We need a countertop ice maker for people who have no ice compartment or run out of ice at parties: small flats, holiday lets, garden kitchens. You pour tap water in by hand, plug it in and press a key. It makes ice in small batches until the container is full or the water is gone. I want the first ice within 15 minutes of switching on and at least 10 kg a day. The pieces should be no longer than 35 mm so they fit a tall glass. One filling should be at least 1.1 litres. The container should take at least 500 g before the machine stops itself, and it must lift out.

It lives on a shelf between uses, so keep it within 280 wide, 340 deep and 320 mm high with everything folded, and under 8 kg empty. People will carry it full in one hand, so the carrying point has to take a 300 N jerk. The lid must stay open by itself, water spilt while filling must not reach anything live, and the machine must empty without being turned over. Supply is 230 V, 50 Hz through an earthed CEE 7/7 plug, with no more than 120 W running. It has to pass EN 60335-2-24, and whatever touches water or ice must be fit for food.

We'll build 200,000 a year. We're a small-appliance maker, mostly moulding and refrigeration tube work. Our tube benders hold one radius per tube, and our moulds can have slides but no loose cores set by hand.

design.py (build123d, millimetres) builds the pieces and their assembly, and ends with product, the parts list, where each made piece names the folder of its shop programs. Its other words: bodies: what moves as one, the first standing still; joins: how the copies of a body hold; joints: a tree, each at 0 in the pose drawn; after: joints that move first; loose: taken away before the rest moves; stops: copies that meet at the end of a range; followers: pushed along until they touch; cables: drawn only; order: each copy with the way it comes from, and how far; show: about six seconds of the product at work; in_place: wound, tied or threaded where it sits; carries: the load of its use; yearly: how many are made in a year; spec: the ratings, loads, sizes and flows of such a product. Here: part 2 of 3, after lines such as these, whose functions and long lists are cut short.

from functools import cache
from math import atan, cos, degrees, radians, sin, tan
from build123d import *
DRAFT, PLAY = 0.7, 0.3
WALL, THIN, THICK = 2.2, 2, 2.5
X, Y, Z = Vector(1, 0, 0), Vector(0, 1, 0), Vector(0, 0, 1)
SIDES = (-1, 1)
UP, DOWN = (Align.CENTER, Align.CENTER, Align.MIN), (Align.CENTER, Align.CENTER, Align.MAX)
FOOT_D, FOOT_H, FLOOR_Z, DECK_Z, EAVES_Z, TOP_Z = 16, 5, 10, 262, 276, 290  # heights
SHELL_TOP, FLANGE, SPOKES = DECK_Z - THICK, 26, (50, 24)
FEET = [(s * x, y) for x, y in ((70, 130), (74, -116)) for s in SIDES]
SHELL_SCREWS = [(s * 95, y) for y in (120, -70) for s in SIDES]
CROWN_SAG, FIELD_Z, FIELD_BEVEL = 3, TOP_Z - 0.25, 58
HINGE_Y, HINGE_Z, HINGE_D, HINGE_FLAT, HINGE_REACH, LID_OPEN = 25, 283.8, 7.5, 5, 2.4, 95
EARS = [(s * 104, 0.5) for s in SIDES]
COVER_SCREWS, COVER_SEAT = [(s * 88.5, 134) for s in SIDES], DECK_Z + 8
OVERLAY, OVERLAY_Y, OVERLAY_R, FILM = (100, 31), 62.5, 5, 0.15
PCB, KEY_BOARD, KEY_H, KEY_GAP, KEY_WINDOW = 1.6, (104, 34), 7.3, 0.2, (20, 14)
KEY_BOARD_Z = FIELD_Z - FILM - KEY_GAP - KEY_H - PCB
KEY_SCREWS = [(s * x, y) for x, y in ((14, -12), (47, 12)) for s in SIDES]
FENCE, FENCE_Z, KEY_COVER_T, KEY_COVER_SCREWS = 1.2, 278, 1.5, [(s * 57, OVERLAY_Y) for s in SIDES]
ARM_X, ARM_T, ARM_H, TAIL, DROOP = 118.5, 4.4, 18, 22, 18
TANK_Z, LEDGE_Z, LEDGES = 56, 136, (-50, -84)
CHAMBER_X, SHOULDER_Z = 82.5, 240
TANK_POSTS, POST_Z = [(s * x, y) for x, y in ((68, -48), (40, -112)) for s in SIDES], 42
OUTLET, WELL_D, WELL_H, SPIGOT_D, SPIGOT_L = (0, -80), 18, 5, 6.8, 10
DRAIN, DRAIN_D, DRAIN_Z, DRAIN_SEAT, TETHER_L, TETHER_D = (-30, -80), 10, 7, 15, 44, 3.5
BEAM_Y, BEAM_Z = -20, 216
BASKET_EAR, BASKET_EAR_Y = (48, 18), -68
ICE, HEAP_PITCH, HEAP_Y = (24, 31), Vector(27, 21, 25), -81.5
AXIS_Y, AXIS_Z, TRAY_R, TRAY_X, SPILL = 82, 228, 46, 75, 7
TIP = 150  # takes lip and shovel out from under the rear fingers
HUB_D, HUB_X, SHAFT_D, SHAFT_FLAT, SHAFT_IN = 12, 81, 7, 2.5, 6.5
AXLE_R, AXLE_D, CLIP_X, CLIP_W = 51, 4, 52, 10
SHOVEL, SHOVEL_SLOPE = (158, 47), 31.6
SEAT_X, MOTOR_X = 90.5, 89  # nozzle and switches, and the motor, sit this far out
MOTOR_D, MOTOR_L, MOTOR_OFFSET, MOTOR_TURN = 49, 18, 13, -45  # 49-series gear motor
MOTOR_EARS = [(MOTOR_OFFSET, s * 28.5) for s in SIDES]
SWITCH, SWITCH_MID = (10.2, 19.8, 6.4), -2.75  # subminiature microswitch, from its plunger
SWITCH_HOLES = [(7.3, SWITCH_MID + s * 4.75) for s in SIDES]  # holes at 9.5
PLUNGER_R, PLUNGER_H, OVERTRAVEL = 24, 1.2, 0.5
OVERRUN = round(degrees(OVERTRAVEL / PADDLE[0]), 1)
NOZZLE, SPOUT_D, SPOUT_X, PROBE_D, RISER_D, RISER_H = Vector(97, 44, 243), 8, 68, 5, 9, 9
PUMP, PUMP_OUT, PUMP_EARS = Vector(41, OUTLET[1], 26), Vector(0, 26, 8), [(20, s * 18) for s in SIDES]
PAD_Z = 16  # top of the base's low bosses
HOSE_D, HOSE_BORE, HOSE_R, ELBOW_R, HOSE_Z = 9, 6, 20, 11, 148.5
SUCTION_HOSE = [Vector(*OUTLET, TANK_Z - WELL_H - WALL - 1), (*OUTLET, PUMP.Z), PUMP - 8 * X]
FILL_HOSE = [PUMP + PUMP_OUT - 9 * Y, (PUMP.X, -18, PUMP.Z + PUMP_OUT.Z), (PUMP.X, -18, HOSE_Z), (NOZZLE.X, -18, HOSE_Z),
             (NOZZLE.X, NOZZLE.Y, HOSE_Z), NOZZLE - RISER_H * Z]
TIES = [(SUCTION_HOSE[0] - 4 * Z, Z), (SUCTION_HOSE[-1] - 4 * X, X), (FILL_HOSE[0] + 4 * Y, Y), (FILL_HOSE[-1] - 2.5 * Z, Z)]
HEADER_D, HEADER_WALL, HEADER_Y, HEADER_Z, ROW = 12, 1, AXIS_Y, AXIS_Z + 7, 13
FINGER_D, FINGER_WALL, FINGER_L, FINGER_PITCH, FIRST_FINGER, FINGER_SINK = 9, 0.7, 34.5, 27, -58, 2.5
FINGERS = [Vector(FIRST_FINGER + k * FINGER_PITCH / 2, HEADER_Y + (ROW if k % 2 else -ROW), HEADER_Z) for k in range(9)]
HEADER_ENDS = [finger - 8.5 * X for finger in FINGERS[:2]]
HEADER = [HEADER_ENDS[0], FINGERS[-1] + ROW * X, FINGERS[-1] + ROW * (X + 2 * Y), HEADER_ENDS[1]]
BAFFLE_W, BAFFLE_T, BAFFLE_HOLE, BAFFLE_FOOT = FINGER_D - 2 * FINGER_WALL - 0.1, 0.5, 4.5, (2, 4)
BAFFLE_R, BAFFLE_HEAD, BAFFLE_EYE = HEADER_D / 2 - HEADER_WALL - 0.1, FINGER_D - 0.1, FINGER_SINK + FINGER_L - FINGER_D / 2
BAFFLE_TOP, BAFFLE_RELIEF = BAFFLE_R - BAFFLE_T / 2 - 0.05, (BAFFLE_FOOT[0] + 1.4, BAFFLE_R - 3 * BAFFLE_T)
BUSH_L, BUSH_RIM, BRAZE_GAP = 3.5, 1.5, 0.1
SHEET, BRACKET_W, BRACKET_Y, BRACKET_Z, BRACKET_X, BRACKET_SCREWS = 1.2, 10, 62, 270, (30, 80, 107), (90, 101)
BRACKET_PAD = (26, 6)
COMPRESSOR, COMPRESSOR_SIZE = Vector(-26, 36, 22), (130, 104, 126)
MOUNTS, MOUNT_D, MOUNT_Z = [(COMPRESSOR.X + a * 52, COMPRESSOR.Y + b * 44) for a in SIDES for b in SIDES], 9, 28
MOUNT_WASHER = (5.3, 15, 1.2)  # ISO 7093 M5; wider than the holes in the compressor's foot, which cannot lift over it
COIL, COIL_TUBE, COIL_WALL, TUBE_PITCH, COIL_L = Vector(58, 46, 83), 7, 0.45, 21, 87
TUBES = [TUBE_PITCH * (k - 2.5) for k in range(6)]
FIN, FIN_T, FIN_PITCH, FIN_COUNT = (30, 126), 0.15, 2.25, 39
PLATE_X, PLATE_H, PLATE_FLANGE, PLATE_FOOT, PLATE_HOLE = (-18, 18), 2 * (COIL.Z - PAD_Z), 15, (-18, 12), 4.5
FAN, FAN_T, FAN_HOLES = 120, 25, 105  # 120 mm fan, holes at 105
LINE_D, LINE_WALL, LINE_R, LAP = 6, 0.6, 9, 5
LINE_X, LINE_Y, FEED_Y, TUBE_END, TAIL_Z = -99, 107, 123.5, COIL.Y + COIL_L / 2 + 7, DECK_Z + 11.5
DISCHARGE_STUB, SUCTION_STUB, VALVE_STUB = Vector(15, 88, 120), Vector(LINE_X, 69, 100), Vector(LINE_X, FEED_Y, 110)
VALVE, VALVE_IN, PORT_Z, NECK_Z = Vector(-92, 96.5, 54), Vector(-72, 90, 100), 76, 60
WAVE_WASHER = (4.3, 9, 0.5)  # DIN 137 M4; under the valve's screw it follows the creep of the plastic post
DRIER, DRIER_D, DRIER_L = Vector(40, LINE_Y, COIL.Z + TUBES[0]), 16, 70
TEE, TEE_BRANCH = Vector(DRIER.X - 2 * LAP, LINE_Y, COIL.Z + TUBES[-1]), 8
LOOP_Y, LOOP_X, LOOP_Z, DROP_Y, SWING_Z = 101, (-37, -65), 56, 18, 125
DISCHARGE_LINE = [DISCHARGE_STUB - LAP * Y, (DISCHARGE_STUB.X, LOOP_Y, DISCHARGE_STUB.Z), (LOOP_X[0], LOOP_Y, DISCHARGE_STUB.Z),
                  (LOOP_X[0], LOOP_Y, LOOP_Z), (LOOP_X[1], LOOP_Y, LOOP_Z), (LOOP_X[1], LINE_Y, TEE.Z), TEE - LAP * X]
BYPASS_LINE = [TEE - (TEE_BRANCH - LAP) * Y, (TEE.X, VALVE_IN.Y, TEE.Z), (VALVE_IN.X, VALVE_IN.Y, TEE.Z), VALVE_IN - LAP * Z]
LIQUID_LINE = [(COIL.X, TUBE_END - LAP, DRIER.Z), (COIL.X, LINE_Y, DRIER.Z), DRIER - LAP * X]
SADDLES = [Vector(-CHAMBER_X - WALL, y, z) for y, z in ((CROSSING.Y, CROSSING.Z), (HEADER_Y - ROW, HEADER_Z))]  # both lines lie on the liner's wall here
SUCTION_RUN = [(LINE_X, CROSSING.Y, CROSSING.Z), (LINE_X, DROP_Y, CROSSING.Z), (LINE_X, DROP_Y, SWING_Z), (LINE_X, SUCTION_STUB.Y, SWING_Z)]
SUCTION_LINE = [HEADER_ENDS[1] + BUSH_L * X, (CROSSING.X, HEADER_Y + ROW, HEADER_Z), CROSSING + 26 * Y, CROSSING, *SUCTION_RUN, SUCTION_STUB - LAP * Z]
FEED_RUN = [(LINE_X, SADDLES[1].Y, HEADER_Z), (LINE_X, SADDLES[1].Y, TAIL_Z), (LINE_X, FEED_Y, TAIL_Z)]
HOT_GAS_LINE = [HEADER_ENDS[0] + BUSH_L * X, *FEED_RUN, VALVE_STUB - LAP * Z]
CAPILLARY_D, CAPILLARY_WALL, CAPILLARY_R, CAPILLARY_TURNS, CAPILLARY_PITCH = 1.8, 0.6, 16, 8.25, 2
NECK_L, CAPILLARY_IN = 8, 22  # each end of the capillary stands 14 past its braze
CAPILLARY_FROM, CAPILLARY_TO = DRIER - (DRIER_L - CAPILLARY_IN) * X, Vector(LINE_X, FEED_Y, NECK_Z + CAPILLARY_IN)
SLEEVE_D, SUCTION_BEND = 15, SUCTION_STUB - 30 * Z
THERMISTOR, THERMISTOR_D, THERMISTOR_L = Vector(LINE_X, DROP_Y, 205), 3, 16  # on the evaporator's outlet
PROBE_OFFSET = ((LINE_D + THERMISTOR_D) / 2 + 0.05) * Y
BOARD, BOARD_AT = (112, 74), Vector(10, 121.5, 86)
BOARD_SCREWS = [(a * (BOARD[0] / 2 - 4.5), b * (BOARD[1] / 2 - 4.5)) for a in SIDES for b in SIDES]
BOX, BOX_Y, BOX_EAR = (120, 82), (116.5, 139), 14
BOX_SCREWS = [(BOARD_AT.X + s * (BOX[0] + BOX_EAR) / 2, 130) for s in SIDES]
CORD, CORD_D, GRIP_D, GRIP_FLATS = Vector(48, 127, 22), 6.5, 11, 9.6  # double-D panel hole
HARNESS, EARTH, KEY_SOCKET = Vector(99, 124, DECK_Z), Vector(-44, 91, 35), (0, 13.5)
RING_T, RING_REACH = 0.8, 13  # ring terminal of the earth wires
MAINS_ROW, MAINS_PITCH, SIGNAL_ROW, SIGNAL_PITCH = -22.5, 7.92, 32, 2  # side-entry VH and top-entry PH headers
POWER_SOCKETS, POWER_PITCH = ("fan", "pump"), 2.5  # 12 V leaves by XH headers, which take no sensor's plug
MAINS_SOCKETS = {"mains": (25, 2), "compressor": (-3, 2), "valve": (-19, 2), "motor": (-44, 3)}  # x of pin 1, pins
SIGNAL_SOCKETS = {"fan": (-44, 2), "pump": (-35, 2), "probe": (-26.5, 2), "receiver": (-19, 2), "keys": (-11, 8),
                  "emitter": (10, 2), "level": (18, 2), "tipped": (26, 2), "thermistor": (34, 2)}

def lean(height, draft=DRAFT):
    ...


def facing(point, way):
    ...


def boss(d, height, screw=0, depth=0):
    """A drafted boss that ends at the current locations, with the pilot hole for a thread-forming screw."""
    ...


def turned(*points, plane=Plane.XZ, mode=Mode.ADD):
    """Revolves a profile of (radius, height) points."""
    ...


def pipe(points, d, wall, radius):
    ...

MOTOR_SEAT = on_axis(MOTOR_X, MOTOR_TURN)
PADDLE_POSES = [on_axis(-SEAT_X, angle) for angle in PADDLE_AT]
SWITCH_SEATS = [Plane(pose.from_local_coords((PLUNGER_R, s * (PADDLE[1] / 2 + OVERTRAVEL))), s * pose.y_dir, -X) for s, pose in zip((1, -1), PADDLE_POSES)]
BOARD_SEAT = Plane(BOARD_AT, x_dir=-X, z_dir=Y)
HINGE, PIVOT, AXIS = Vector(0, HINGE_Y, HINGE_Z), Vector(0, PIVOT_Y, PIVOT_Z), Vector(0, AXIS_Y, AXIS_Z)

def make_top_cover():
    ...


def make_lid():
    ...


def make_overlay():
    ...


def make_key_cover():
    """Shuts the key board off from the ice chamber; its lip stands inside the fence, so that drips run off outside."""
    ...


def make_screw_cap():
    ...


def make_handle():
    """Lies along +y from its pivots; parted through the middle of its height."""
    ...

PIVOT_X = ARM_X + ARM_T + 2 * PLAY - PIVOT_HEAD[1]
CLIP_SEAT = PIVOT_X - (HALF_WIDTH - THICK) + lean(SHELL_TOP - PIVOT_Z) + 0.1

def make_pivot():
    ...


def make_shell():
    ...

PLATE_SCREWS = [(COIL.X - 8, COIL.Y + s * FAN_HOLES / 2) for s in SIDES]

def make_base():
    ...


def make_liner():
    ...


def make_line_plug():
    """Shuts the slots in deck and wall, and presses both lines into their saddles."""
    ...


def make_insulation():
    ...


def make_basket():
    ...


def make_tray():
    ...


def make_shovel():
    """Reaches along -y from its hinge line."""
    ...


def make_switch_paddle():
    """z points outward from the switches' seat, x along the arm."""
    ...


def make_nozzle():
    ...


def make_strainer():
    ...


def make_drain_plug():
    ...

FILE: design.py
def make_evaporator_tube():
    with BuildPart() as part:
        add(pipe(HEADER, HEADER_D, HEADER_WALL, ROW))
        with Locations(FINGERS):
            Cylinder((FINGER_D + BRAZE_GAP) / 2, HEADER_D, align=DOWN, mode=Mode.SUBTRACT)
    return part.part

def bullet(d, length):
    """A round-nosed form that hangs from z = 0."""
    with BuildPart() as part:
        with BuildSketch(Plane.XZ):
            Rectangle(d / 2, length - d / 2, align=(Align.MIN, Align.MAX))
            with Locations((0, d / 2 - length)):
                Circle(d / 2)
            split(bisect_by=Plane.YZ)
        revolve()
    return part.part


def make_finger():
    with BuildPart() as part:
        add(bullet(FINGER_D, FINGER_L))
        add(bullet(FINGER_D - 2 * FINGER_WALL, FINGER_L - FINGER_WALL), mode=Mode.SUBTRACT)
    return part.part


def make_baffle():
    """Its head fills the header and stands on the finger's rim. Its foot fits under the header's crown only lengthwise, and so sets it square."""
    width, reach = BAFFLE_FOOT
    with BuildPart() as part:
        with BuildSketch():
            Circle(BAFFLE_R)
            with Locations((0, -FINGER_SINK)):
                Rectangle(BAFFLE_HEAD, HEADER_D, align=(Align.CENTER, Align.MIN), mode=Mode.INTERSECT)
            SlotCenterPoint((0, -BAFFLE_EYE / 2), (0, 0), BAFFLE_W)
            with Locations((0, -BAFFLE_EYE)):
                Circle(BAFFLE_HOLE / 2, mode=Mode.SUBTRACT)
            with Locations((0, BAFFLE_RELIEF[1])):
                Rectangle(BAFFLE_RELIEF[0], 2, align=(Align.CENTER, Align.MIN), mode=Mode.SUBTRACT)
        extrude(amount=BAFFLE_T / 2, both=True)
        with BuildSketch(Plane.YZ):
            with BuildLine():
                FilletPolyline((0, 0), (BAFFLE_TOP, 0), (BAFFLE_TOP, reach), radius=1.5 * BAFFLE_T)
            trace(line_width=BAFFLE_T)
        extrude(amount=width / 2, both=True)
    return part.part


BUSH_D = HEADER_D - 2 * HEADER_WALL - BRAZE_GAP


def make_end_bush():
    with BuildPart() as part:
        Cylinder(HEADER_D / 2, BUSH_RIM, align=UP)
        Cylinder(BUSH_D / 2, BUSH_L, align=DOWN)
        Hole((LINE_D + BRAZE_GAP) / 2)
    return part.part


def make_bracket():
    (foot, riser, end), low = BRACKET_X, HEADER_Z + HEADER_D / 2
    with BuildPart() as part:
        with BuildSketch(Plane.XZ):
            with BuildLine():
                FilletPolyline((foot, low + SHEET / 2), (riser, low + SHEET / 2), (riser, BRACKET_Z + SHEET / 2), (end, BRACKET_Z + SHEET / 2), radius=1.5 * SHEET)
            trace(line_width=SHEET)
        extrude(amount=BRACKET_W / 2, both=True)
        with Locations((foot, BRACKET_W / 2, low)):  # brazed to the header
            Box(*BRACKET_PAD, SHEET, align=Align.MIN)
        with Locations([(x, 0, BRACKET_Z + SHEET) for x in BRACKET_SCREWS]):
            Hole(1.6, 2)
    return part.part


FIN_HOLE = COIL_TUBE - 0.1  # the expanded tube stretches the punched holes by this much


def make_fins():
    with BuildPart() as part:
        with BuildSketch():
            with Locations([(0, y) for y in TUBES]):
                Circle(FIN_HOLE / 2 + FIN_T)
        extrude(amount=(FIN_COUNT - 1) * FIN_PITCH + FIN_T)
        with Locations([(0, 0, k * FIN_PITCH) for k in range(FIN_COUNT)]):
            Box(*FIN, FIN_T, align=UP)
        with Locations([(0, y) for y in TUBES]):
            Cylinder(FIN_HOLE / 2, 3 * COIL_L, mode=Mode.SUBTRACT)
    return part.part


def u_turn(leg):
    return [(0, 0, -TUBE_PITCH / 2), (0, leg + TUBE_PITCH / 2, -TUBE_PITCH / 2), (0, leg + TUBE_PITCH / 2, TUBE_PITCH / 2), (0, 0, TUBE_PITCH / 2)]


HAIRPIN, RETURN_BEND = u_turn(COIL_L + 10), u_turn(2 * LAP)


def make_hairpin():
    return pipe(HAIRPIN, COIL_TUBE, COIL_WALL, TUBE_PITCH / 2)


def make_return_bend():
    return pipe(RETURN_BEND, LINE_D, LINE_WALL, TUBE_PITCH / 2)


def make_end_plate():
    """The web lies on z = 0; the fan flange and two feet are bent up."""
    with BuildPart() as part:
        for plane, start, reach, span in ((Plane.XZ, PLATE_X[0], PLATE_X[1], (-FAN / 2, FAN / 2)),
                                         (Plane.YZ, 0, PLATE_H / 2, PLATE_FOOT), (Plane.YZ, 0, -PLATE_H / 2, PLATE_FOOT)):
            wall = reach - SHEET / 2 * (1 if reach > 0 else -1)
            with BuildSketch(plane.offset(span[0])):
                with BuildLine():
                    FilletPolyline((start, SHEET / 2), (wall, SHEET / 2), (wall, PLATE_FLANGE), radius=1.5 * SHEET)
                trace(line_width=SHEET)
            extrude(amount=span[1] - span[0], dir=plane.z_dir)
        with Locations([(0, y) for y in TUBES]):
            Hole(FIN_HOLE / 2, 2)
        rise = (FAN_HOLES - COIL_L) / 2
        with Locations([facing((PLATE_X[1], s * FAN_HOLES / 2, rise), X) for s in SIDES]
                       + [facing((PLATE_SCREWS[0][0] - COIL.X, s * PLATE_H / 2, rise), s * Y) for s in SIDES]):
            Hole(PLATE_HOLE / 2, 2)
    return part.part

def make_discharge_line():
    return pipe(DISCHARGE_LINE, LINE_D, LINE_WALL, LINE_R)


def make_bypass_line():
    return pipe(BYPASS_LINE, LINE_D, LINE_WALL, LINE_R)


def make_liquid_line():
    return pipe(LIQUID_LINE, LINE_D, LINE_WALL, LINE_R)


def make_suction_line():
    return pipe(SUCTION_LINE, LINE_D, LINE_WALL, LINE_R)


def make_hot_gas_line():
    return pipe(HOT_GAS_LINE, LINE_D, LINE_WALL, LINE_R)


CAPILLARY_COIL = Vector(LINE_X + CAPILLARY_R, LINE_Y, DRIER.Z + CAPILLARY_R)
CAPILLARY_RISE = CAPILLARY_TURNS * CAPILLARY_PITCH


def make_capillary():
    with BuildPart() as part:
        with BuildSketch(Plane(CAPILLARY_COIL - CAPILLARY_PITCH / 2 * Y, z_dir=Y)):
            Circle(CAPILLARY_R + CAPILLARY_PITCH / 2 + 0.1)
            Circle(CAPILLARY_R - CAPILLARY_PITCH / 2 - 0.1, mode=Mode.SUBTRACT)
        extrude(amount=CAPILLARY_RISE + CAPILLARY_PITCH)
        for end, way in ((CAPILLARY_FROM, -X), (CAPILLARY_TO, -Z)):
            with BuildSketch(Plane(end, z_dir=way)):
                Circle(CAPILLARY_D / 2)
                Circle(CAPILLARY_D / 2 - CAPILLARY_WALL, mode=Mode.SUBTRACT)
            extrude(amount=(CAPILLARY_COIL - end).dot(way))
    return part.part


BOX_MOUTH = Plane((BOARD_AT.X, BOX_Y[1], BOARD_AT.Z), x_dir=X, z_dir=-Y)


def make_splash_box():
    depth, half, foot = BOX_Y[1] - BOX_Y[0], BOX[0] / 2, PAD_Z - BOARD_AT.Z
    with BuildPart() as part:
        with BuildSketch(BOX_MOUTH):
            Polygon((0, BOX[1] / 2), (0, -BOX[1] / 2), (half - THICK, -BOX[1] / 2), (half - THICK, foot), (half + BOX_EAR, foot),
                    (half + BOX_EAR, foot + THICK), (half, foot + THICK), (half, BOX[1] / 2), align=None)
            mirror(about=Plane.YZ)
        extrude(amount=depth, taper=DRAFT)
        with BuildSketch(BOX_MOUTH):
            RectangleRounded(BOX[0] - 2 * THIN, BOX[1] - 2 * THIN, 1.5)
        extrude(amount=depth - 1.6, taper=DRAFT, mode=Mode.SUBTRACT)
        with Locations(BOARD_SEAT), Locations(BOARD_SCREWS):
            boss(5.5, BOARD_AT.Y - BOX_Y[0] - 1, 2.2, BOARD_AT.Y - BOX_Y[0] + 1)
        with BuildSketch(Plane.XY.offset(PAD_Z - 1)):
            with Locations([(x, y - 2) for x, y in BOX_SCREWS]):
                Trapezoid(4.4, BOX_Y[1] - BOX_SCREWS[0][1] + 2, 88.5, rotation=180, align=(Align.CENTER, Align.MAX))
        extrude(amount=5, mode=Mode.SUBTRACT)
        with BuildSketch(BOX_MOUTH):  # ways for the wires
            with Locations([(s * half, SIGNAL_ROW - 4) for s in SIDES]):
                Rectangle(12, 14)
        extrude(amount=10, taper=5, mode=Mode.SUBTRACT)
        with BuildSketch(BOX_MOUTH):  # the mains plugs go in from below
            with Locations((0, -BOX[1] / 2)):
                Rectangle(BOX[0] - 18, 9)
        extrude(amount=BOX_Y[1] - BOARD_AT.Y - 1.2, taper=3, mode=Mode.SUBTRACT)
    return part.part


def bare_board(size, holes):
    with BuildPart() as part:
        with BuildSketch():
            RectangleRounded(*size, 2)
            with Locations(holes):
                Circle(1.35, mode=Mode.SUBTRACT)
        extrude(amount=PCB)
    return part.part


def make_main_board():
    return bare_board(BOARD, BOARD_SCREWS)


def make_key_board():
    return bare_board(KEY_BOARD, KEY_SCREWS)



def make_screw(d, length, tapping=True):
    head, height, tip = (1.9 * d, 0.83 * d, 0.8 * d) if tapping else (2 * d, 3.1, 0.5)
    with BuildPart() as part:
        turned((0, -length), (d / 10 if tapping else d / 2 - tip, -length), (d / 2, tip - length), (d / 2, 0), (head / 2, 0),
               (head / 2, 0.55 * height), (head / 3, height), (0, height))
    return part.part


def make_washer(bore, d, thickness, gap=0):
    with BuildPart() as part:
        with BuildSketch():
            Circle(d / 2)
            Circle(bore / 2, mode=Mode.SUBTRACT)
            if gap:
                Rectangle(d, gap, align=(Align.MIN, Align.CENTER), mode=Mode.SUBTRACT)
        extrude(amount=thickness)
    return part.part


def make_earth_lug():
    with BuildPart() as part:
        with BuildSketch():
            Circle(4)
            Rectangle(RING_REACH - 5, 3, align=(Align.MIN, Align.CENTER))
            Circle(2.15, mode=Mode.SUBTRACT)
        extrude(amount=RING_T)
        with Locations(facing((RING_REACH, 0, 2.1), X)):  # barrel, crimped on both wires
            Cylinder(2, 6, align=DOWN)
    return part.part


def make_foot():
    with BuildPart() as part:
        Cone(FOOT_D / 2 - 1.3, FOOT_D / 2, FOOT_H, align=DOWN)
    return part.part


def stub(points):
    """A unit's copper stub, belled at its end for a line."""
    add(pipe(points, LINE_D + 1.4, 0.7 - BRAZE_GAP / 2, LINE_R))


def make_compressor():
    (length, width, height), at = COMPRESSOR_SIZE, COMPRESSOR
    with BuildPart() as part:
        with BuildSketch(Plane(at)):
            SlotOverall(length - 4, width - 4)
        extrude(amount=height)
        fillet(faces().sort_by(Axis.Z)[-1].edges(), 42)
        fillet(faces().sort_by(Axis.Z)[0].edges(), 22)
        with BuildSketch(Plane(at + 0.55 * height * Z)):  # welded seam
            SlotOverall(length, width)
        extrude(amount=5)
        with BuildSketch(Plane.XY.offset(at.Z)):
            with Locations((at.X, at.Y)):
                RectangleRounded(MOUNTS[-1][0] - MOUNTS[0][0] + 20, MOUNTS[-1][1] - MOUNTS[0][1] + 20, 10)
            with Locations(MOUNTS):
                Circle(6, mode=Mode.SUBTRACT)
        extrude(amount=THICK)
        with Locations(at + (16, width / 2 - 8, 50)):  # cover of the starter and protector
            Box(40, 40, 40)
        with Locations(facing(DISCHARGE_STUB, Y)):
            Cylinder(LINE_D / 2 + 0.7, 22, align=DOWN)
            Cylinder((LINE_D + BRAZE_GAP) / 2, 12, align=DOWN, mode=Mode.SUBTRACT)
        stub([SUCTION_BEND + 32 * X, SUCTION_BEND, SUCTION_STUB])
        with Locations(facing(EARTH, Y)):  # earth lug, tapped M4
            Cylinder(5, 16, align=DOWN)
            Hole(2, 7)
        with Locations(facing(at + (-length / 2 - 9, -14, 50), -X)):  # charging stub, sealed
            Cylinder(LINE_D / 2, 18, align=DOWN)
    return part.part


def make_grommet():
    seat = COMPRESSOR.Z - FLOOR_Z
    with BuildPart() as part:
        turned((MOUNT_D / 2, 0), (9, 0), (9, seat), (6, seat), (6, seat + THICK), (7.5, seat + THICK), (7, MOUNT_Z - FLOOR_Z), (MOUNT_D / 2, MOUNT_Z - FLOOR_Z))
    return part.part


SOCKET, FINE_SOCKET = (LINE_D + BRAZE_GAP) / 2, (CAPILLARY_D + BRAZE_GAP) / 2
VALVE_PORT, VALVE_OUT = Vector(VALVE.X, VALVE.Y, PORT_Z), Vector(LINE_X, FEED_Y, PORT_Z)


def outlet_tube(d):
    return facing(VALVE_PORT, VALVE_OUT - VALVE_PORT) * Cylinder(d / 2, (VALVE_OUT - VALVE_PORT).length, align=UP, mode=Mode.PRIVATE)


def make_valve():
    neck, top = NECK_Z + NECK_L, VALVE_STUB.Z
    with BuildPart() as part:
        with Locations(VALVE):
            Cylinder(7, 28, align=UP)
            Cylinder(2, 10, align=UP, mode=Mode.SUBTRACT)  # tapped M4
        with Locations(VALVE + 28 * Z):
            Box(22, 22, 26, align=UP)
        stub([VALVE_PORT, (VALVE_IN.X, VALVE_IN.Y, PORT_Z), VALVE_IN])
        add(outlet_tube(4))
        tee = Plane((LINE_X, FEED_Y, 0), x_dir=X, z_dir=-Y)
        turned((0, NECK_Z), (FINE_SOCKET + 0.8, NECK_Z), (FINE_SOCKET + 0.8, neck), (SOCKET + 0.65, neck + 4), (SOCKET + 0.65, top), (0, top), plane=tee)
        turned((0, NECK_Z), (FINE_SOCKET, NECK_Z), (FINE_SOCKET, neck), (SOCKET, neck + 4.5), (SOCKET, top), (0, top), plane=tee, mode=Mode.SUBTRACT)
    return part.part


def make_tee():
    with BuildPart() as part:
        for radius, mode in ((SOCKET + 0.65, Mode.ADD), (SOCKET, Mode.SUBTRACT)):
            Cylinder(radius, 4 * LAP, rotation=(0, 90, 0), mode=mode)
            with Locations(facing((0, 0, 0), -Y)):
                Cylinder(radius - 0.01, TEE_BRANCH, align=UP, mode=mode)
    return part.part


def make_drier():
    with BuildPart() as part:
        turned((SOCKET, 0), (SOCKET + 0.7, 0), (SOCKET + 0.7, 6), (DRIER_D / 2, 13), (DRIER_D / 2, DRIER_L - 14), (FINE_SOCKET + 0.8, DRIER_L - 6),
               (FINE_SOCKET + 0.8, DRIER_L), (FINE_SOCKET, DRIER_L), (FINE_SOCKET, DRIER_L - NECK_L), (SOCKET, DRIER_L - 14))
    return part.part


def make_sleeve(points, notch):
    """Lags a cold line from the liner's wall to its far end."""
    return pipe(points, SLEEVE_D, (SLEEVE_D - LINE_D) / 2 + 0.25, LINE_R) - notch


def make_thermistor():
    """The probe lies along a line, on which its spring clip holds it."""
    with BuildPart() as part:
        with BuildSketch(Plane.XY.offset(THERMISTOR_L / 4)):
            Circle(LINE_D / 2 + PLAY)
            Circle(LINE_D / 2, mode=Mode.SUBTRACT)
            Rectangle(LINE_D - 1, LINE_D, align=(Align.CENTER, Align.MAX), mode=Mode.SUBTRACT)
        extrude(amount=THERMISTOR_L / 2)
        with Locations(PROBE_OFFSET):
            Cylinder(THERMISTOR_D / 2, THERMISTOR_L, align=UP)
    return part.part


def make_fan_frame():
    with BuildPart() as part:
        with BuildSketch():
            RectangleRounded(FAN, FAN, 6)
            Circle(FAN / 2 - 2, mode=Mode.SUBTRACT)
            with GridLocations(FAN_HOLES, FAN_HOLES, 2, 2):
                Circle(2.2, mode=Mode.SUBTRACT)
        extrude(amount=FAN_T)
        with Locations((0, 0, FAN_T)):
            Cylinder(20, 3, align=DOWN)
            Cylinder(4, 15, align=DOWN)
            Box(FAN - 2, 5, 3, align=DOWN)
            Box(5, FAN - 2, 3, align=DOWN)
    return part.part


def make_fan_rotor():
    with BuildPart() as part:
        with Locations((0, 0, 11.5)):
            Cylinder(20, 19)
            with PolarLocations(35, 7):
                Box(38, 24, 1.5, rotation=(35, 0, 0))
        with Locations((0, 0, FAN_T)):
            Cylinder(4.05, 15.05, align=DOWN, mode=Mode.SUBTRACT)
    return part.part


def make_gear_motor():
    with BuildPart() as part:
        with Locations((MOTOR_OFFSET, 0)):
            Cylinder(MOTOR_D / 2, MOTOR_L, align=UP)
        with BuildSketch():
            SlotCenterPoint((MOTOR_OFFSET, 0), MOTOR_EARS[1], 9)
            with Locations(MOTOR_EARS):
                Circle(1.7, mode=Mode.SUBTRACT)
        extrude(amount=1)
        Cylinder(6, 3, align=DOWN)
        Hole(SHAFT_D / 2 + 0.03, 10)
    return part.part


def make_motor_shaft():
    with BuildPart() as part:
        with Locations(Location((0, 0, HUB_X - SHAFT_IN - MOTOR_X), 90 - MOTOR_TURN)):
            Cylinder(SHAFT_D / 2, MOTOR_X - HUB_X + SHAFT_IN + 9.3, align=UP)
            with Locations((SHAFT_FLAT + 2, 0)):
                Box(4, SHAFT_D, 9, align=UP, mode=Mode.SUBTRACT)
    return part.part


def make_switch():
    with BuildPart() as part:
        with Locations((0, SWITCH_MID)):
            Box(*SWITCH, align=(Align.MIN, Align.CENTER, Align.MIN))
        with Locations([(SWITCH[0] + 2, SWITCH_MID + y, SWITCH[2] / 2) for y in (-8, 0, 8)]):
            Box(4, 0.5, 2.8)
        with Locations(SWITCH_HOLES):
            Hole(1.2, 10)
        with Locations(facing((0, 0, SWITCH[2] / 2), -X)):
            Hole(1.55, 5.5)
    return part.part


def make_plunger():
    with BuildPart() as part:
        add(bullet(3, 5))
    return part.part


def make_pump():
    with BuildPart() as part:
        turned((0, -17), (SPIGOT_D / 2, -17), (SPIGOT_D / 2, -6), (13, -6), (13, 6), (12, 6), (12, 34), (0, 34), plane=Plane((0, 0, 0), x_dir=Y, z_dir=-Z))
        with Locations(facing(PUMP_OUT, Y)):
            Cylinder(SPIGOT_D / 2, PUMP_OUT.Y, align=DOWN)
            Cylinder(2.2, PUMP_OUT.Y, align=DOWN, mode=Mode.SUBTRACT)
        with BuildSketch(Plane.XY.offset(PAD_Z - PUMP.Z)):
            SlotCenterPoint((PUMP_EARS[0][0], 0), PUMP_EARS[1], 10)
            with Locations(PUMP_EARS):
                Circle(2, mode=Mode.SUBTRACT)
        extrude(amount=THICK)
        with Locations(facing((0, 0, 0), X)):
            Cylinder(10.5, 6, mode=Mode.SUBTRACT)
            Cylinder(2.2, 17, align=DOWN, mode=Mode.SUBTRACT)
    return part.part


def make_hose(points, radius):
    return pipe(points, HOSE_D, (HOSE_D - HOSE_BORE) / 2, radius)


def make_hose_tie():
    with BuildPart() as part:
        Cylinder(HOSE_D / 2 + 0.8, 2.5)
        with Locations((0, -HOSE_D / 2 - 2)):
            Box(4, 3.5, 4)
        Hole(HOSE_D / 2 - 0.2)
    return part.part


def make_lock_nut():
    with BuildPart() as part:
        with BuildSketch():
            RegularPolygon(3.5, 6, major_radius=False)
        extrude(amount=3.2)
        Cylinder(3.2, 5, align=UP)
        Hole(2)
    return part.part


def make_water_probe():
    with BuildPart() as part:
        Cylinder(4.5, 4, align=UP)
        Cylinder(PROBE_D / 2 + 0.3, 5, align=DOWN)
        with GridLocations(1, 2.4, 1, 2):
            Cylinder(0.4, 9, align=DOWN)
    return part.part


def make_diode():
    with BuildPart() as part:
        with Locations(facing((0, 0, 1), -Z)):
            add(bullet(5, 7.6))
        Cylinder(2.9, 1, align=UP)
        Box(3, 0.5, 4, align=DOWN)
    return part.part


def make_cord_grip():
    r = GRIP_D / 2 - 0.05
    with BuildPart() as part:
        turned((CORD_D / 2, -7), (r - 0.5, -7), (r + 0.5, -1), (r, -1), (r, 1), (r + 1.5, 1), (r + 1.5, 3.5), (CORD_D / 2, 3.5))
        with Locations([(s * (GRIP_FLATS / 2 + 0.95), 0, 1) for s in SIDES]):
            Box(2, GRIP_D, 8, align=DOWN, mode=Mode.SUBTRACT)
    return part.part


def make_plug():
    """CEE 7/7: pins of 4.8 at 19 centres."""
    with BuildPart() as part:
        turned((0, -30), (5, -30), (7, -8), (18.5, 0), (18.5, 18), (0, 18))
        with Locations([(0, s * 9.5, 18) for s in SIDES]):
            Cylinder(2.4, 19, align=UP)
    return part.part


# What the basket holds

def make_ice():
    d, length = ICE
    with BuildPart() as cube:
        add(bullet(d, length))
        add(bullet(FINGER_D, length - (d - FINGER_D) / 2), mode=Mode.SUBTRACT)
    places = [Vector(HEAP_PITCH.X * (i - 2.5), HEAP_Y + HEAP_PITCH.Y * row, HEAP_PITCH.Z * layer + length / 2)
              for layer in range(4) for row in (1, 0, -1) for i in range(6) if row >= 0 or 0 < i < 5]
    with BuildPart() as part:
        with Locations([Location(at, (180, 0, 0) if at.Z < length else (67 * k, 41 * k, 0)) for k, at in enumerate(places)]):
            add(Pos(0, 0, length / 2) * cube.part)
    return part.part


PLUG = Vector(-15, 176, 18.5)
FAN_AT = COIL + PLATE_X[1] * X
FAN_SCREWS = [FAN_AT + FAN_HOLES / 2 * (a * Y + b * Z) for a in SIDES for b in SIDES]
DIODES = [Vector(s * (CHAMBER_X + WALL - lean(DECK_Z + 1 - BEAM_Z) + 1.05), BEAM_Y, BEAM_Z) for s in SIDES]

if __name__ == "__main__":
    screw = cache(make_screw)
    finger, baffle, hairpin, return_bend, end_plate = make_finger(), make_baffle(), make_hairpin(), make_return_bend(), make_end_plate()
    plunger_at = [facing((5 - out, 0, SWITCH[2] / 2), X) for out in (OVERTRAVEL, PLUNGER_H)]
    assembly = Compound(children=[
        Location() * make_top_cover(),  # Top cover-1
        Location() * make_lid(),  # Lid-1
        Pos(0, OVERLAY_Y, FIELD_Z - FILM) * make_overlay(),  # Overlay-1
        Location() * make_key_cover(),  # Key cover-1
        *[Pos(x, y, DECK_Z + THIN) * make_screw_cap() for x, y in EARS],  # Screw cap
        Pos(PIVOT) * Rot(-DROOP, 0, 0) * make_handle(),  # Handle-1
        *[facing(PIVOT + s * PIVOT_X * X, s * X) * make_pivot() for s in SIDES],  # Pivot
        *[Plane(PIVOT + s * (PIVOT_X - CLIP_SEAT) * X, -Z, -s * X).location * make_washer(6, 12, 0.7, 5.2) for s in SIDES],  # Clip
        Location() * make_shell(),  # Shell-1
        Location() * make_base(),  # Base-1
        *[Pos(x, y, FOOT_H) * make_foot() for x, y in FEET],  # Foot
        Location() * make_liner(),  # Liner-1
        Location() * make_insulation(),  # Insulation-1
        Location() * make_basket(),  # Basket-1
        Pos(0, 0, LEDGE_Z + THIN) * make_ice(),  # Ice-1
        Pos(*OUTLET, TANK_Z) * make_strainer(),  # Strainer-1
        Pos(*DRAIN, DRAIN_Z) * make_drain_plug(),  # Drain plug-1
        Pos(PUMP) * make_pump(),  # Pump-1
        Location() * make_hose(SUCTION_HOSE, ELBOW_R),  # Suction hose-1
        Location() * make_hose(FILL_HOSE, HOSE_R),  # Fill hose-1
        *[facing(at, way) * make_hose_tie() for at, way in TIES],  # Hose tie
        Pos(NOZZLE) * make_nozzle(),  # Nozzle-1
        Pos(NOZZLE + RISER_H * Z) * make_water_probe(),  # Water probe-1
        facing(DIODES[0], X) * make_diode(),  # Infrared emitter-1
        facing(DIODES[1], -X) * make_diode(),  # Infrared receiver-1
        Pos(AXIS) * make_tray(),  # Tray-1
        Pos(AXIS - AXLE_R * Y) * Rot(SHOVEL_SLOPE, 0, 0) * make_shovel(),  # Shovel-1
        MOTOR_SEAT.location * make_gear_motor(),  # Gear motor-1
        MOTOR_SEAT.location * make_motor_shaft(),  # Motor shaft-1

        PADDLE_POSES[0].location * make_switch_paddle(),  # Switch paddle-1
        *[seat.location * make_switch() for seat in SWITCH_SEATS],  # Limit switch
        *[seat.location * at * make_plunger() for seat, at in zip(SWITCH_SEATS, plunger_at)],  # Switch plunger
        Location() * make_evaporator_tube(),  # Evaporator tube-1
        *[Pos(at - FINGER_SINK * Z) * finger for at in FINGERS],  # Finger
        *[Plane(at, -Y, -X).location * baffle for at in FINGERS],  # Baffle
        *[facing(end, -X) * make_end_bush() for end in HEADER_ENDS],  # End bush
        Pos(0, BRACKET_Y) * make_bracket(),  # Bracket-1
        Location() * make_suction_line(),  # Suction line-1
        Location() * make_sleeve([SADDLES[0], *SUCTION_RUN, SUCTION_BEND, SUCTION_BEND + 16 * X], Pos(THERMISTOR) * make_thermistor()),  # Sleeve-1
        Pos(THERMISTOR) * make_thermistor(),  # Thermistor-1
        Location() * make_hot_gas_line(),  # Hot gas line-1
        Location() * make_sleeve([SADDLES[1], *FEED_RUN, (LINE_X, FEED_Y, NECK_Z + NECK_L)], outlet_tube(4)),  # Feed sleeve-1
        Location() * make_line_plug(),  # Line plug-1
        Location() * make_compressor(),  # Compressor-1
        *[Pos(x, y, FLOOR_Z) * make_grommet() for x, y in MOUNTS],  # Grommet
        *[Pos(x, y, MOUNT_Z) * make_washer(*MOUNT_WASHER) for x, y in MOUNTS],  # Washer
        Location() * make_discharge_line(),  # Discharge line-1
        Pos(TEE) * make_tee(),  # Tee-1
        Pos(0, 0, TEE.Z - DRIER.Z) * make_liquid_line(),  # Inlet elbow-1
        Location() * make_bypass_line(),  # Bypass line-1
        Location() * make_valve(),  # Hot gas valve-1
        Plane(COIL - ((FIN_COUNT - 1) * FIN_PITCH + FIN_T) / 2 * Y, X, Y).location * make_fins(),  # Fins-1
        *[Plane(COIL + s * COIL_L / 2 * Y, X, s * Y).location * end_plate for s in SIDES],  # End plate
        *[Pos(COIL.X, TUBE_END, COIL.Z + z + TUBE_PITCH / 2) * Rot(0, 0, 180) * hairpin for z in TUBES[::2]],  # Hairpin
        *[Pos(COIL.X, TUBE_END - LAP, COIL.Z + z + TUBE_PITCH / 2) * return_bend for z in TUBES[1:-1:2]],  # Return bend
        Location() * make_liquid_line(),  # Liquid line-1
        facing(DRIER, -X) * make_drier(),  # Drier-1
        Location() * make_capillary(),  # Capillary-1
        Plane(FAN_AT, Y, X).location * make_fan_frame(),  # Fan-1
        Plane(FAN_AT, Y, X).location * make_fan_rotor(),  # Fan rotor-1
        Location() * make_splash_box(),  # Splash box-1
        BOARD_SEAT.location * make_main_board(),  # Main board-1
        Pos(0, OVERLAY_Y, KEY_BOARD_Z) * make_key_board(),  # Key board-1
        Plane(CORD, X, Y).location * make_cord_grip(),  # Cord grip-1
        Plane(PLUG, Z, -X).location * make_plug(),  # Plug-1
        *[facing((x, y, FOOT_H), -Z) * screw(3.5, 13) for x, y in SHELL_SCREWS],  # Shell screw
        *[facing((x, y, POST_Z - THICK), -Z) * screw(3.5, 13) for x, y in TANK_POSTS],  # Tank screw
        *[facing((x, y, SHELL_TOP), -Z) * screw(3.5, 19) for x, y in COVER_SCREWS],  # Cover screw
        *[Pos(x, y, DECK_Z + THIN) * screw(2.9, 9.5) for x, y in EARS],  # Ear screw
        *[Pos(x, BRACKET_Y, BRACKET_Z + SHEET) * screw(2.9, 9.5) for x in BRACKET_SCREWS],  # Bracket screw
        facing(AXIS - (TRAY_X - THIN) * X, X) * screw(2.9, 9.5),  # Paddle screw-1
        *[MOTOR_SEAT.location * Pos(x, y, 1) * screw(2.9, 6.5) for x, y in MOTOR_EARS],  # Motor screw
        *[seat.location * Pos(x, y, SWITCH[2]) * screw(2.2, 13) for seat in SWITCH_SEATS for x, y in SWITCH_HOLES],  # Switch screw
        *[Pos(x, y, MOUNT_Z + MOUNT_WASHER[2]) * screw(4.2, 16) for x, y in MOUNTS],  # Compressor screw
        *[facing((x, y, PAD_Z - THICK), -Z) * screw(4, 10, False) for x, y in PLATE_SCREWS],  # Condenser screw
        facing(VALVE - THICK * Z, -Z) * make_washer(*WAVE_WASHER),  # Valve washer-1
        facing(VALVE - (THICK + WAVE_WASHER[2]) * Z, -Z) * screw(4, 10, False),  # Valve screw-1
        *[Pos(x, y, PAD_Z + SHEET) * make_lock_nut() for x, y in PLATE_SCREWS],  # Condenser nut
        Plane(EARTH, X, Y).location * make_earth_lug(),  # Earth lug-1
        facing(EARTH + RING_T * Y, Y) * make_washer(*WAVE_WASHER),  # Earth washer-1
        facing(EARTH + (RING_T + WAVE_WASHER[2]) * Y, Y) * screw(4, 6, False),  # Earth screw-1
        *[facing(at + FAN_T * X, X) * screw(4, 35, False) for at in FAN_SCREWS],  # Fan screw
        *[facing(at - SHEET * X, -X) * make_lock_nut() for at in FAN_SCREWS],  # Fan nut
        *[Pos(PUMP.X + x, PUMP.Y + y, PAD_Z + THICK) * screw(3.5, 9.5) for x, y in PUMP_EARS],  # Pump screw
        *[Pos(x, y, PAD_Z + THICK - 0.08) * screw(3.5, 9.5) for x, y in BOX_SCREWS],  # Box screw
        *[BOARD_SEAT.location * Pos(x, y, PCB) * screw(2.2, 6.5) for x, y in BOARD_SCREWS],  # Board screw
        *[facing((x, OVERLAY_Y + y, KEY_BOARD_Z), -Z) * screw(2.2, 6.5) for x, y in KEY_SCREWS],  # Key board screw
        *[facing((x, y, FENCE_Z - KEY_COVER_T), -Z) * screw(2.9, 9.5) for x, y in KEY_COVER_SCREWS],  # Key cover screw
    ])


def made(folder, material, finish, **more):
    return {"folder": folder, "material": material, "finish": finish, **more}


def made_of(material, finish, *names):
    return {name: made(name.lower().replace(" ", "_"), material, finish) for name in names}


def bought(name, material, finish, grams, **more):
    return {"bought": name, "material": material, "finish": finish, "grams": grams, **more}


def copies(piece, count):
    return [f"{piece}-{k + 1}" for k in range(count)]


def put(names, way=Z, travel=300, **more):
    return {"put": [names] if isinstance(names, str) else names, "from": way, "travel": travel, **more}


def led(names, *path):
    return {"put": [names] if isinstance(names, str) else names, "path": path}


def pair(piece, travel=40):
    return [put(name, s * X, travel) for name, s in zip(copies(piece, 2), SIDES)]


def hinge(name, at, axis, on="frame", **more):
    return {"name": name, "type": "hinge", "on": on, "moves": name, "at": at, "axis": axis, **more}


def wire(d, colour, *points):
    """Runs straight from point to point, and rounds each corner."""
    points, through = [Vector(p) for p in points], []
    for a, b in zip(points, points[1:]):
        way, cut = (b - a).normalized(), min(3 * d, (b - a).length / 3)
        through += [["frame", a + cut * way if through else a, way], ["frame", b if b == points[-1] else b - cut * way, way]]
    return {"d": d, "finish": f"{colour} plastic", "through": through}


def leads(socket, terminals, *route):
    """One wire from each terminal, along the route, to its pin on the main board."""
    mains = socket in MAINS_SOCKETS
    (x, _), y = (MAINS_SOCKETS[socket], MAINS_ROW) if mains else (SIGNAL_SOCKETS[socket], SIGNAL_ROW)
    pitch = MAINS_PITCH if mains else POWER_PITCH if socket in POWER_SOCKETS else SIGNAL_PITCH
    d, colours = (2, ("brown", "blue", "grey")) if mains else (1.2, ("red", "black", *["grey"] * 6))
    pins = [BOARD_SEAT.from_local_coords((x + k * pitch, y, PCB)) for k in range(len(terminals))]
    plug = (6 * Y - 23 * Z, 6 * Y - 4 * Z) if mains else (13 * Y - 6 * Z, 10 * Y)
    return [wire(d, colours[k], start, *[Vector(p) + 0.4 * d * (k - len(pins) / 2) * (X + Z) for p in route],
                 pin + plug[0], pin + plug[1], pin) for k, (start, pin) in enumerate(zip(terminals, pins))]


def two(point, across):
    return [Vector(point) + s * across for s in SIDES]


CORD_END, ARM_WAY = CORD - 8 * Y, Y.rotate(Axis.X, -DROOP)
RIGHT_WAY = [(84, 133, 118), (66, 135, 114)]
LEFT_WAY = [(-88, 106, 194), (-93, 108, 190), (-93, 108, 150), (-62, 132, 118), (-46, 136, 115), (-30, 137, 114)]
ALONG_WALL = [(-88, 32, 195), *LEFT_WAY]
MOTOR_WAY = [Vector(p) for p in ((98, 118, 180), (88, 112, 60), (72, 111, 42), (60, 116, 39))]
EARTH_WAY = [(-5, 120, 41), (-30, 110, 40), EARTH + (RING_REACH + 6, 3, 0), EARTH + (RING_REACH, 2.1, 0)]
OVER_MOTOR = [(104, 56, 250), (103, 116, 248), (99, 128, 200)]
BLACK, WHITE = "#17130f plastic", "#eef0ee plastic"
MOTOR = "synchronous gear motor 49TYJ, reversible, with capacitor and earth tab, 230 V 4 W 3 rpm"
FAN_UNIT, LIMIT_SWITCH = "fan 120 x 25, 12 V 1.8 W", "subminiature microswitch, gold contacts, 30 V 0.1 A"

product = {
    "name": "Countertop bullet ice maker",
    "yearly": 200000,
    "pieces": {
        "Top cover": made("top_cover", "ABS", BLACK),
        "Lid": made("lid", "SAN", "clear"),
        "Overlay": made("overlay", "PET", "#222322 translucent plastic"),  # opaque but over its four lamps
        "Key cover": made("key_cover", "ABS", WHITE),
        "Screw cap": made("screw_cap", "silicone", "#d8d8dc plastic"),
        "Handle": made("handle", "PA6-GF30", BLACK),
        "Pivot": made("pivot", "cold-heading steel C10C", "zinc steel"),
        "Shell": made("shell", "ABS V0", BLACK),
        "Base": made("base", "ABS V0", BLACK),
        "Liner": made("liner", "ABS", WHITE),
        "Insulation": made("insulation", "foam", "#e6d9a0 plastic"),
        "Basket": made("basket", "PP", WHITE),
        "Strainer": made("strainer", "TPE", WHITE),
        "Drain plug": made("drain_plug", "silicone", WHITE),
        "Nozzle": made("nozzle", "ABS", WHITE),
        "Tray": made("tray", "ABS", WHITE),
        "Shovel": made("shovel", "PP", WHITE),
        "Switch paddle": made("switch_paddle", "acetal (POM)", WHITE),
        # the evaporator is plated after the furnace, joints and tails included
        **made_of("stainless steel 304", "nickel", "Evaporator tube", "End bush", "Bracket"),
        **made_of("copper", "nickel", "Finger", "Suction line", "Hot gas line"),
        "Baffle": made("baffle", "stainless steel 304", "stainless steel"),
        **made_of("copper", "copper", "Hairpin", "Return bend", "Discharge line", "Bypass line", "Liquid line", "Capillary"),
        "Inlet elbow": made("liquid_line", "copper", "copper"),
        "Line plug": made("line_plug", "silicone", WHITE),
        "Fins": made("fins", "aluminium 3003-H14", "aluminium"),
        "End plate": made("end_plate", "galvanised steel DX51D", "zinc steel"),
        "Splash box": made("splash_box", "ABS V0", BLACK),
        "Main board": made("main_board", "FR4", "green"),
        "Key board": made("key_board", "FR4", "green"),
        "Compressor": bought("hermetic compressor R600a 230 V 85 W with PTC starter and overload protector", "steel", "black paint", 3600,
                             threads=[{"male": False, "d": 4, "pitch": 0.7, "from": EARTH, "to": EARTH - 7 * Y}]),
        "Grommet": bought("compressor mounting grommet", "rubber NR", "black rubber", 3),
        "Hot gas valve": bought("solenoid valve, normally shut, with a capillary tee on its outlet, 230 V 5 W", "copper", "copper", 90,
                                threads=[{"male": False, "d": 4, "pitch": 0.7, "from": VALVE, "to": VALVE + 10 * Z}]),
        "Tee": bought("copper brazing tee 6 mm", "copper", "copper", 3),
        "Sleeve": bought("slit self-sealing foam pipe insulation 6 x 15, 270 long", "foam", "black rubber", 3),
        "Feed sleeve": bought("slit self-sealing foam pipe insulation 6 x 15, 300 long", "foam", "black rubber", 3),
        "Thermistor": bought("clip-on NTC thermistor 10k for 6 mm tube, potted", "phosphor bronze", "copper", 1),
        "Drier": bought("filter drier 16 x 70", "copper", "copper", 25),
        "Fan": bought(FAN_UNIT, "PBT-GF30", BLACK, 90),
        "Fan rotor": bought(FAN_UNIT, "PBT-GF30", BLACK, 40),
        "Gear motor": bought(MOTOR, "steel", "zinc steel", 95),
        "Motor shaft": bought(MOTOR, "stainless steel 304", "stainless steel", 7),
        "Limit switch": bought(LIMIT_SWITCH, "PBT-GF30", BLACK, 2),
        "Switch plunger": bought(LIMIT_SWITCH, "acetal (POM)", "red plastic", 0.1),
        "Pump": bought("centrifugal water pump 12 V 2 W, 1.5 L/min", "PP", BLACK, 45),
        "Suction hose": bought("moulded silicone elbow 6 x 9", "silicone", WHITE, 2),
        "Fill hose": bought("silicone hose 6 x 9, 330 long", "silicone", WHITE, 14),
        "Hose tie": bought("cable tie 2.5 x 100", "PA6", WHITE, 0.1, flexible=True),
        "Water probe": bought("two-pin water probe in a silicone bung", "silicone", BLACK, 1),
        "Infrared emitter": bought("infrared emitting diode 5 mm, 940 nm", "epoxy", "clear", 0.3),
        "Infrared receiver": bought("infrared phototransistor 5 mm", "epoxy", BLACK, 0.3),
        "Cord grip": bought("strain-relief grommet (cord clamp) for 6.5 mm cord", "PA6", BLACK, 1),
        "Plug": bought("mains plug CEE 7/7 on cord 3 x 0.75", "PVC", BLACK, 45),
        "Washer": bought("wide washer ISO 7093 M5, zinc plated", "steel", "zinc steel", 1.5),
        "Earth lug": bought("crimp ring terminal M4 for 1.5 mm2, tinned", "copper", "tin", 0.6),
        "Ice": bought("bullet ice, 600 g", "ice", "#f2f7fa plastic", 600, prop=True),
        **{f"{name} washer": {"bought": "DIN137 M4"} for name in ("Earth", "Valve")},
        **{f"{name} nut": {"bought": "ISO10511 M4"} for name in ("Condenser", "Fan")},
        "Clip": {"bought": "DIN6799 6"},
        "Foot": {"bought": f"FOOT {FOOT_D}x{FOOT_H}"},
        **{f"{name} screw": {"bought": size} for size, names in {
            "TAPPING 4.2x16": ["Compressor"], "TAPPING 3.5x19": ["Cover"], "TAPPING 3.5x13": ["Shell", "Tank"],
            "TAPPING 3.5x9.5": ["Pump", "Box"], "TAPPING 2.9x9.5 A2": ["Ear", "Bracket", "Paddle", "Key cover"], "TAPPING 2.9x6.5": ["Motor"],
            "TAPPING 2.2x13": ["Switch"], "TAPPING 2.2x6.5": ["Board", "Key board"], "ISO7045 M4x35": ["Fan"], "ISO7045 M4x10": ["Condenser", "Valve"],
            "ISO7045 M4x6": ["Earth"]}.items() for name in names},
    },
    "bodies": {
        "frame": [], "lid": ["Lid-1"], "handle": ["Handle-1"], "basket": ["Basket-1", "Ice-1"], "shovel": ["Shovel-1"], "fan": ["Fan rotor-1"],
        "tray": ["Tray-1", "Motor shaft-1", "Switch paddle-1", "Paddle screw-1"],
        "level switch": ["Switch plunger-1"], "tipped switch": ["Switch plunger-2"],
    },
    "joins": [
        ["Lid-1", "Top cover-1", "snap"], ["Shovel-1", "Tray-1", "snap"], ["Ice-1", "Basket-1", "rests"],
        ["Overlay-1", "Top cover-1", "glue"], ["Insulation-1", "Liner-1", "glue"],
        *[[foot, "Shell-1", "glue"] for foot in copies("Foot", 4)],
        *[[cap, screw, "press"] for cap, screw in zip(copies("Screw cap", 2), copies("Ear screw", 2))],
        *[[name, "Liner-1", "press"] for name in ("Strainer-1", "Drain plug-1", "Suction hose-1", "Line plug-1")],
        *[[name, "Liner-1", "glue"] for name in ("Nozzle-1", "Infrared emitter-1", "Infrared receiver-1")],
        ["Suction hose-1", "Pump-1", "press"], ["Fill hose-1", "Pump-1", "press"], ["Fill hose-1", "Nozzle-1", "press"],
        ["Water probe-1", "Nozzle-1", "press"], ["Cord grip-1", "Base-1", "snap"], ["Drain plug-1", "Base-1", "snap"],
        *[[tie, hose, "clamp"] for tie, hose in zip(copies("Hose tie", 4), ["Suction hose-1"] * 2 + ["Fill hose-1"] * 2)],
        ["Sleeve-1", "Suction line-1", "press"], ["Feed sleeve-1", "Hot gas line-1", "press"], ["Thermistor-1", "Suction line-1", "snap"],
        # the hairpins go in loose and are then expanded into fins and plates
        *[[hairpin, name, "press"] for hairpin in copies("Hairpin", 3) for name in ("Fins-1", "End plate-1", "End plate-2")],
        *[[name, "Evaporator tube-1", "braze"] for name in (*copies("Finger", 9), *copies("End bush", 2), "Bracket-1")],
        *[[baffle, finger, "braze"] for baffle, finger in zip(copies("Baffle", 9), copies("Finger", 9))],
        ["Hot gas line-1", "End bush-1", "braze"], ["Suction line-1", "End bush-2", "braze"],
        # outside the chamber the lines are brazed by torch, the last two behind a heat shield, and carry the compressor's earth on to the evaporator;
        *[[a, b, "solder"] for chain in (
            ("Suction line-1", "Compressor-1", "Discharge line-1", "Tee-1", "Inlet elbow-1", "Hairpin-3", "Return bend-2", "Hairpin-2", "Return bend-1",
             "Hairpin-1", "Liquid line-1", "Drier-1", "Capillary-1", "Hot gas valve-1", "Hot gas line-1"),
            ("Tee-1", "Bypass line-1", "Hot gas valve-1")) for a, b in zip(chain, chain[1:])],
    ],
    "joints": [
        hinge("lid", HINGE, -X, range=[0, LID_OPEN], holds_by="hand"),
        hinge("handle", PIVOT, X, range=[0, 90 + DROOP], holds_by="hand"),
        hinge("tray", AXIS, X, range=[-OVERRUN, TIP + OVERRUN], holds_by=["Gear motor-1", "Motor shaft-1"]),
        hinge("shovel", AXIS - AXLE_R * Y, X, on="tray", range=[-140, 10]),  # swings free; this is its swing in use
        hinge("fan", FAN_AT, X),
        *[{"name": name, "type": "slide", "on": "frame", "moves": name, "at": seat.from_local_coords((0, 0, SWITCH[2] / 2)),
           "axis": seat.x_dir, "range": [start, start + PLUNGER_H + PLAY]}
          for name, seat, start in zip(("level switch", "tipped switch"), SWITCH_SEATS, (OVERTRAVEL - PLUNGER_H, 0))],
        {"name": "basket", "type": "slide", "on": "frame", "moves": "basket", "at": (0, BASKET_EAR_Y, LEDGE_Z), "axis": Z,
         "range": [0, 330], "loose": True, "after": {"lid": LID_OPEN}},
    ],
    "stops": [
        {"joint": "lid", "at": 0, "between": ["Lid-1", "Liner-1"]}, {"joint": "lid", "at": LID_OPEN, "between": ["Lid-1", "Top cover-1"]},
        *[{"joint": "handle", "at": at, "between": ["Handle-1", "Shell-1"]} for at in (0, 90 + DROOP)],
        # a switch stops the motor just before the paddle meets its case
        *[{"joint": "tray", "at": at, "between": ["Switch paddle-1", case]} for at, case in zip((-OVERRUN, TIP + OVERRUN), copies("Limit switch", 2))],
    ],
    "followers": [
        {"joint": "shovel", "between": ["Shovel-1", "Liner-1"], "toward": 1},
        {"joint": "level switch", "between": ["Switch plunger-1", "Switch paddle-1"], "toward": -1},
        {"joint": "tipped switch", "between": ["Switch plunger-2", "Switch paddle-1"], "toward": -1},
    ],

    "cables": [
        wire(CORD_D, "black", PLUG + 30 * X, (CORD.X - 8, PLUG.Y - 8, 12), CORD + 20 * Y, CORD, CORD_END),
        wire(2, "green", CORD_END, (42, 120, 38), *EARTH_WAY),
        wire(2, "green", MOTOR_SEAT.from_local_coords((MOTOR_OFFSET + MOTOR_D / 2, 0, 2)), *[p + 3 * Y for p in MOTOR_WAY], *EARTH_WAY),
        *leads("mains", two(CORD_END, X), (44, 121, 37), (20, 124, 36), (-16, 128, 34)),
        *leads("compressor", two(COMPRESSOR + (26, 64, 36), 4 * X), (4, 110, 48), (8, 120, 40)),
        *leads("valve", two(VALVE + (4, 11, 40), 3 * X), (-80, 118, 90), (-58, 120, 62), (-52, 112, 43), (-30, 122, 38), (20, 132, 35)),
        *leads("motor", [MOTOR_SEAT.from_local_coords((MOTOR_OFFSET + MOTOR_D / 2, 0, z)) for z in (6, 9, 12)], *MOTOR_WAY),
        *leads("fan", two(FAN_AT + (FAN_T / 2, FAN / 2, 45), X), (88, 120, 124), *RIGHT_WAY),
        *leads("pump", two(PUMP + 34 * X, 2 * Y), (84, -74, 22), (88, -20, 21), (88, 40, 21), (88, 100, 21), (88, 116, 25), (90, 128, 60), *RIGHT_WAY),
        *leads("probe", two(NOZZLE + 13 * Z, Y), NOZZLE + (4, 7, 14.5), *OVER_MOTOR, *RIGHT_WAY),
        *leads("receiver", two(DIODES[1] + 4 * X, 1.2 * Z), (102, -4, 226), (105, 30, 250), *OVER_MOTOR, *RIGHT_WAY),
        *leads("emitter", two(DIODES[0] - 4 * X, 1.2 * Z), (-91, -10, 210), (-87.5, 6, 200), *ALONG_WALL),
        *leads("thermistor", two(THERMISTOR + PROBE_OFFSET, 0.6 * X), (LINE_X + 2, DROP_Y + 10, THERMISTOR.Z - 4), *ALONG_WALL),
        *[lead for name, seat, route in zip(("level", "tipped"), SWITCH_SEATS, ([(-92, 36, 218), ALONG_WALL[0]], [(-89, 116, 252), (-87.5, 120, 236)]))
          for lead in leads(name, two(seat.from_local_coords((SWITCH[0] + 4, SWITCH_MID + 4, SWITCH[2] / 2)), 4 * seat.y_dir), *route, *LEFT_WAY)],
        # pin 1 to pin 1: the key board's socket faces the rear, so its pins count from the right
        *leads("keys", [Vector(1.25 * (3.5 - k), OVERLAY_Y + KEY_SOCKET[1], KEY_BOARD_Z + PCB) for k in range(8)],
               (2, 84, 284.5), (80, 84, 282), (94, 84, 282), HARNESS + 12 * Z, HARNESS, HARNESS - 8 * Z, OVER_MOTOR[-1], *RIGHT_WAY),
    ],
    "order": [
        {"group": "evaporator", "steps": [
            put(copies("Finger", 9)), put(copies("Baffle", 9), Z, 60), put("Evaporator tube-1", Z, 30), put(copies("End bush", 2), -X, 30),
            put("Bracket-1", Z, 30), put("Suction line-1", -X, 70), put("Hot gas line-1", -X, 70)]},
        {"group": "condenser", "steps": [
            put("End plate-1"), put(copies("Hairpin", 3), -Y, 130), put("Fins-1", Y, 110), put("End plate-2", Y, 30),
            put(copies("Return bend", 2), Y, 30)]},
        {"group": "compressor", "steps": [put("Compressor-1"), put("Earth lug-1", Y, 20), put("Earth washer-1", Y, 20), put("Earth screw-1", Y, 20)]},
        {"group": "condensing unit", "steps": [
            put("Tee-1"), put("Discharge line-1", -X, 30), put("Inlet elbow-1", X, 30), put("Bypass line-1", -Y, 30), put("Hot gas valve-1", -Z, 60),
            put("Capillary-1", -Z, 60), put("Drier-1", X, 50), put("Liquid line-1", X, 30), put("@compressor", -Y, 80), put("@condenser", -Y, 60),
            put(copies("Grommet", 4), -Z, 30)]},
        {"group": "tub", "steps": [
            put("Liner-1"), put("Insulation-1", -Z), put("Strainer-1"), put("Infrared emitter-1", -X, 50), put("Infrared receiver-1", X, 50)]},
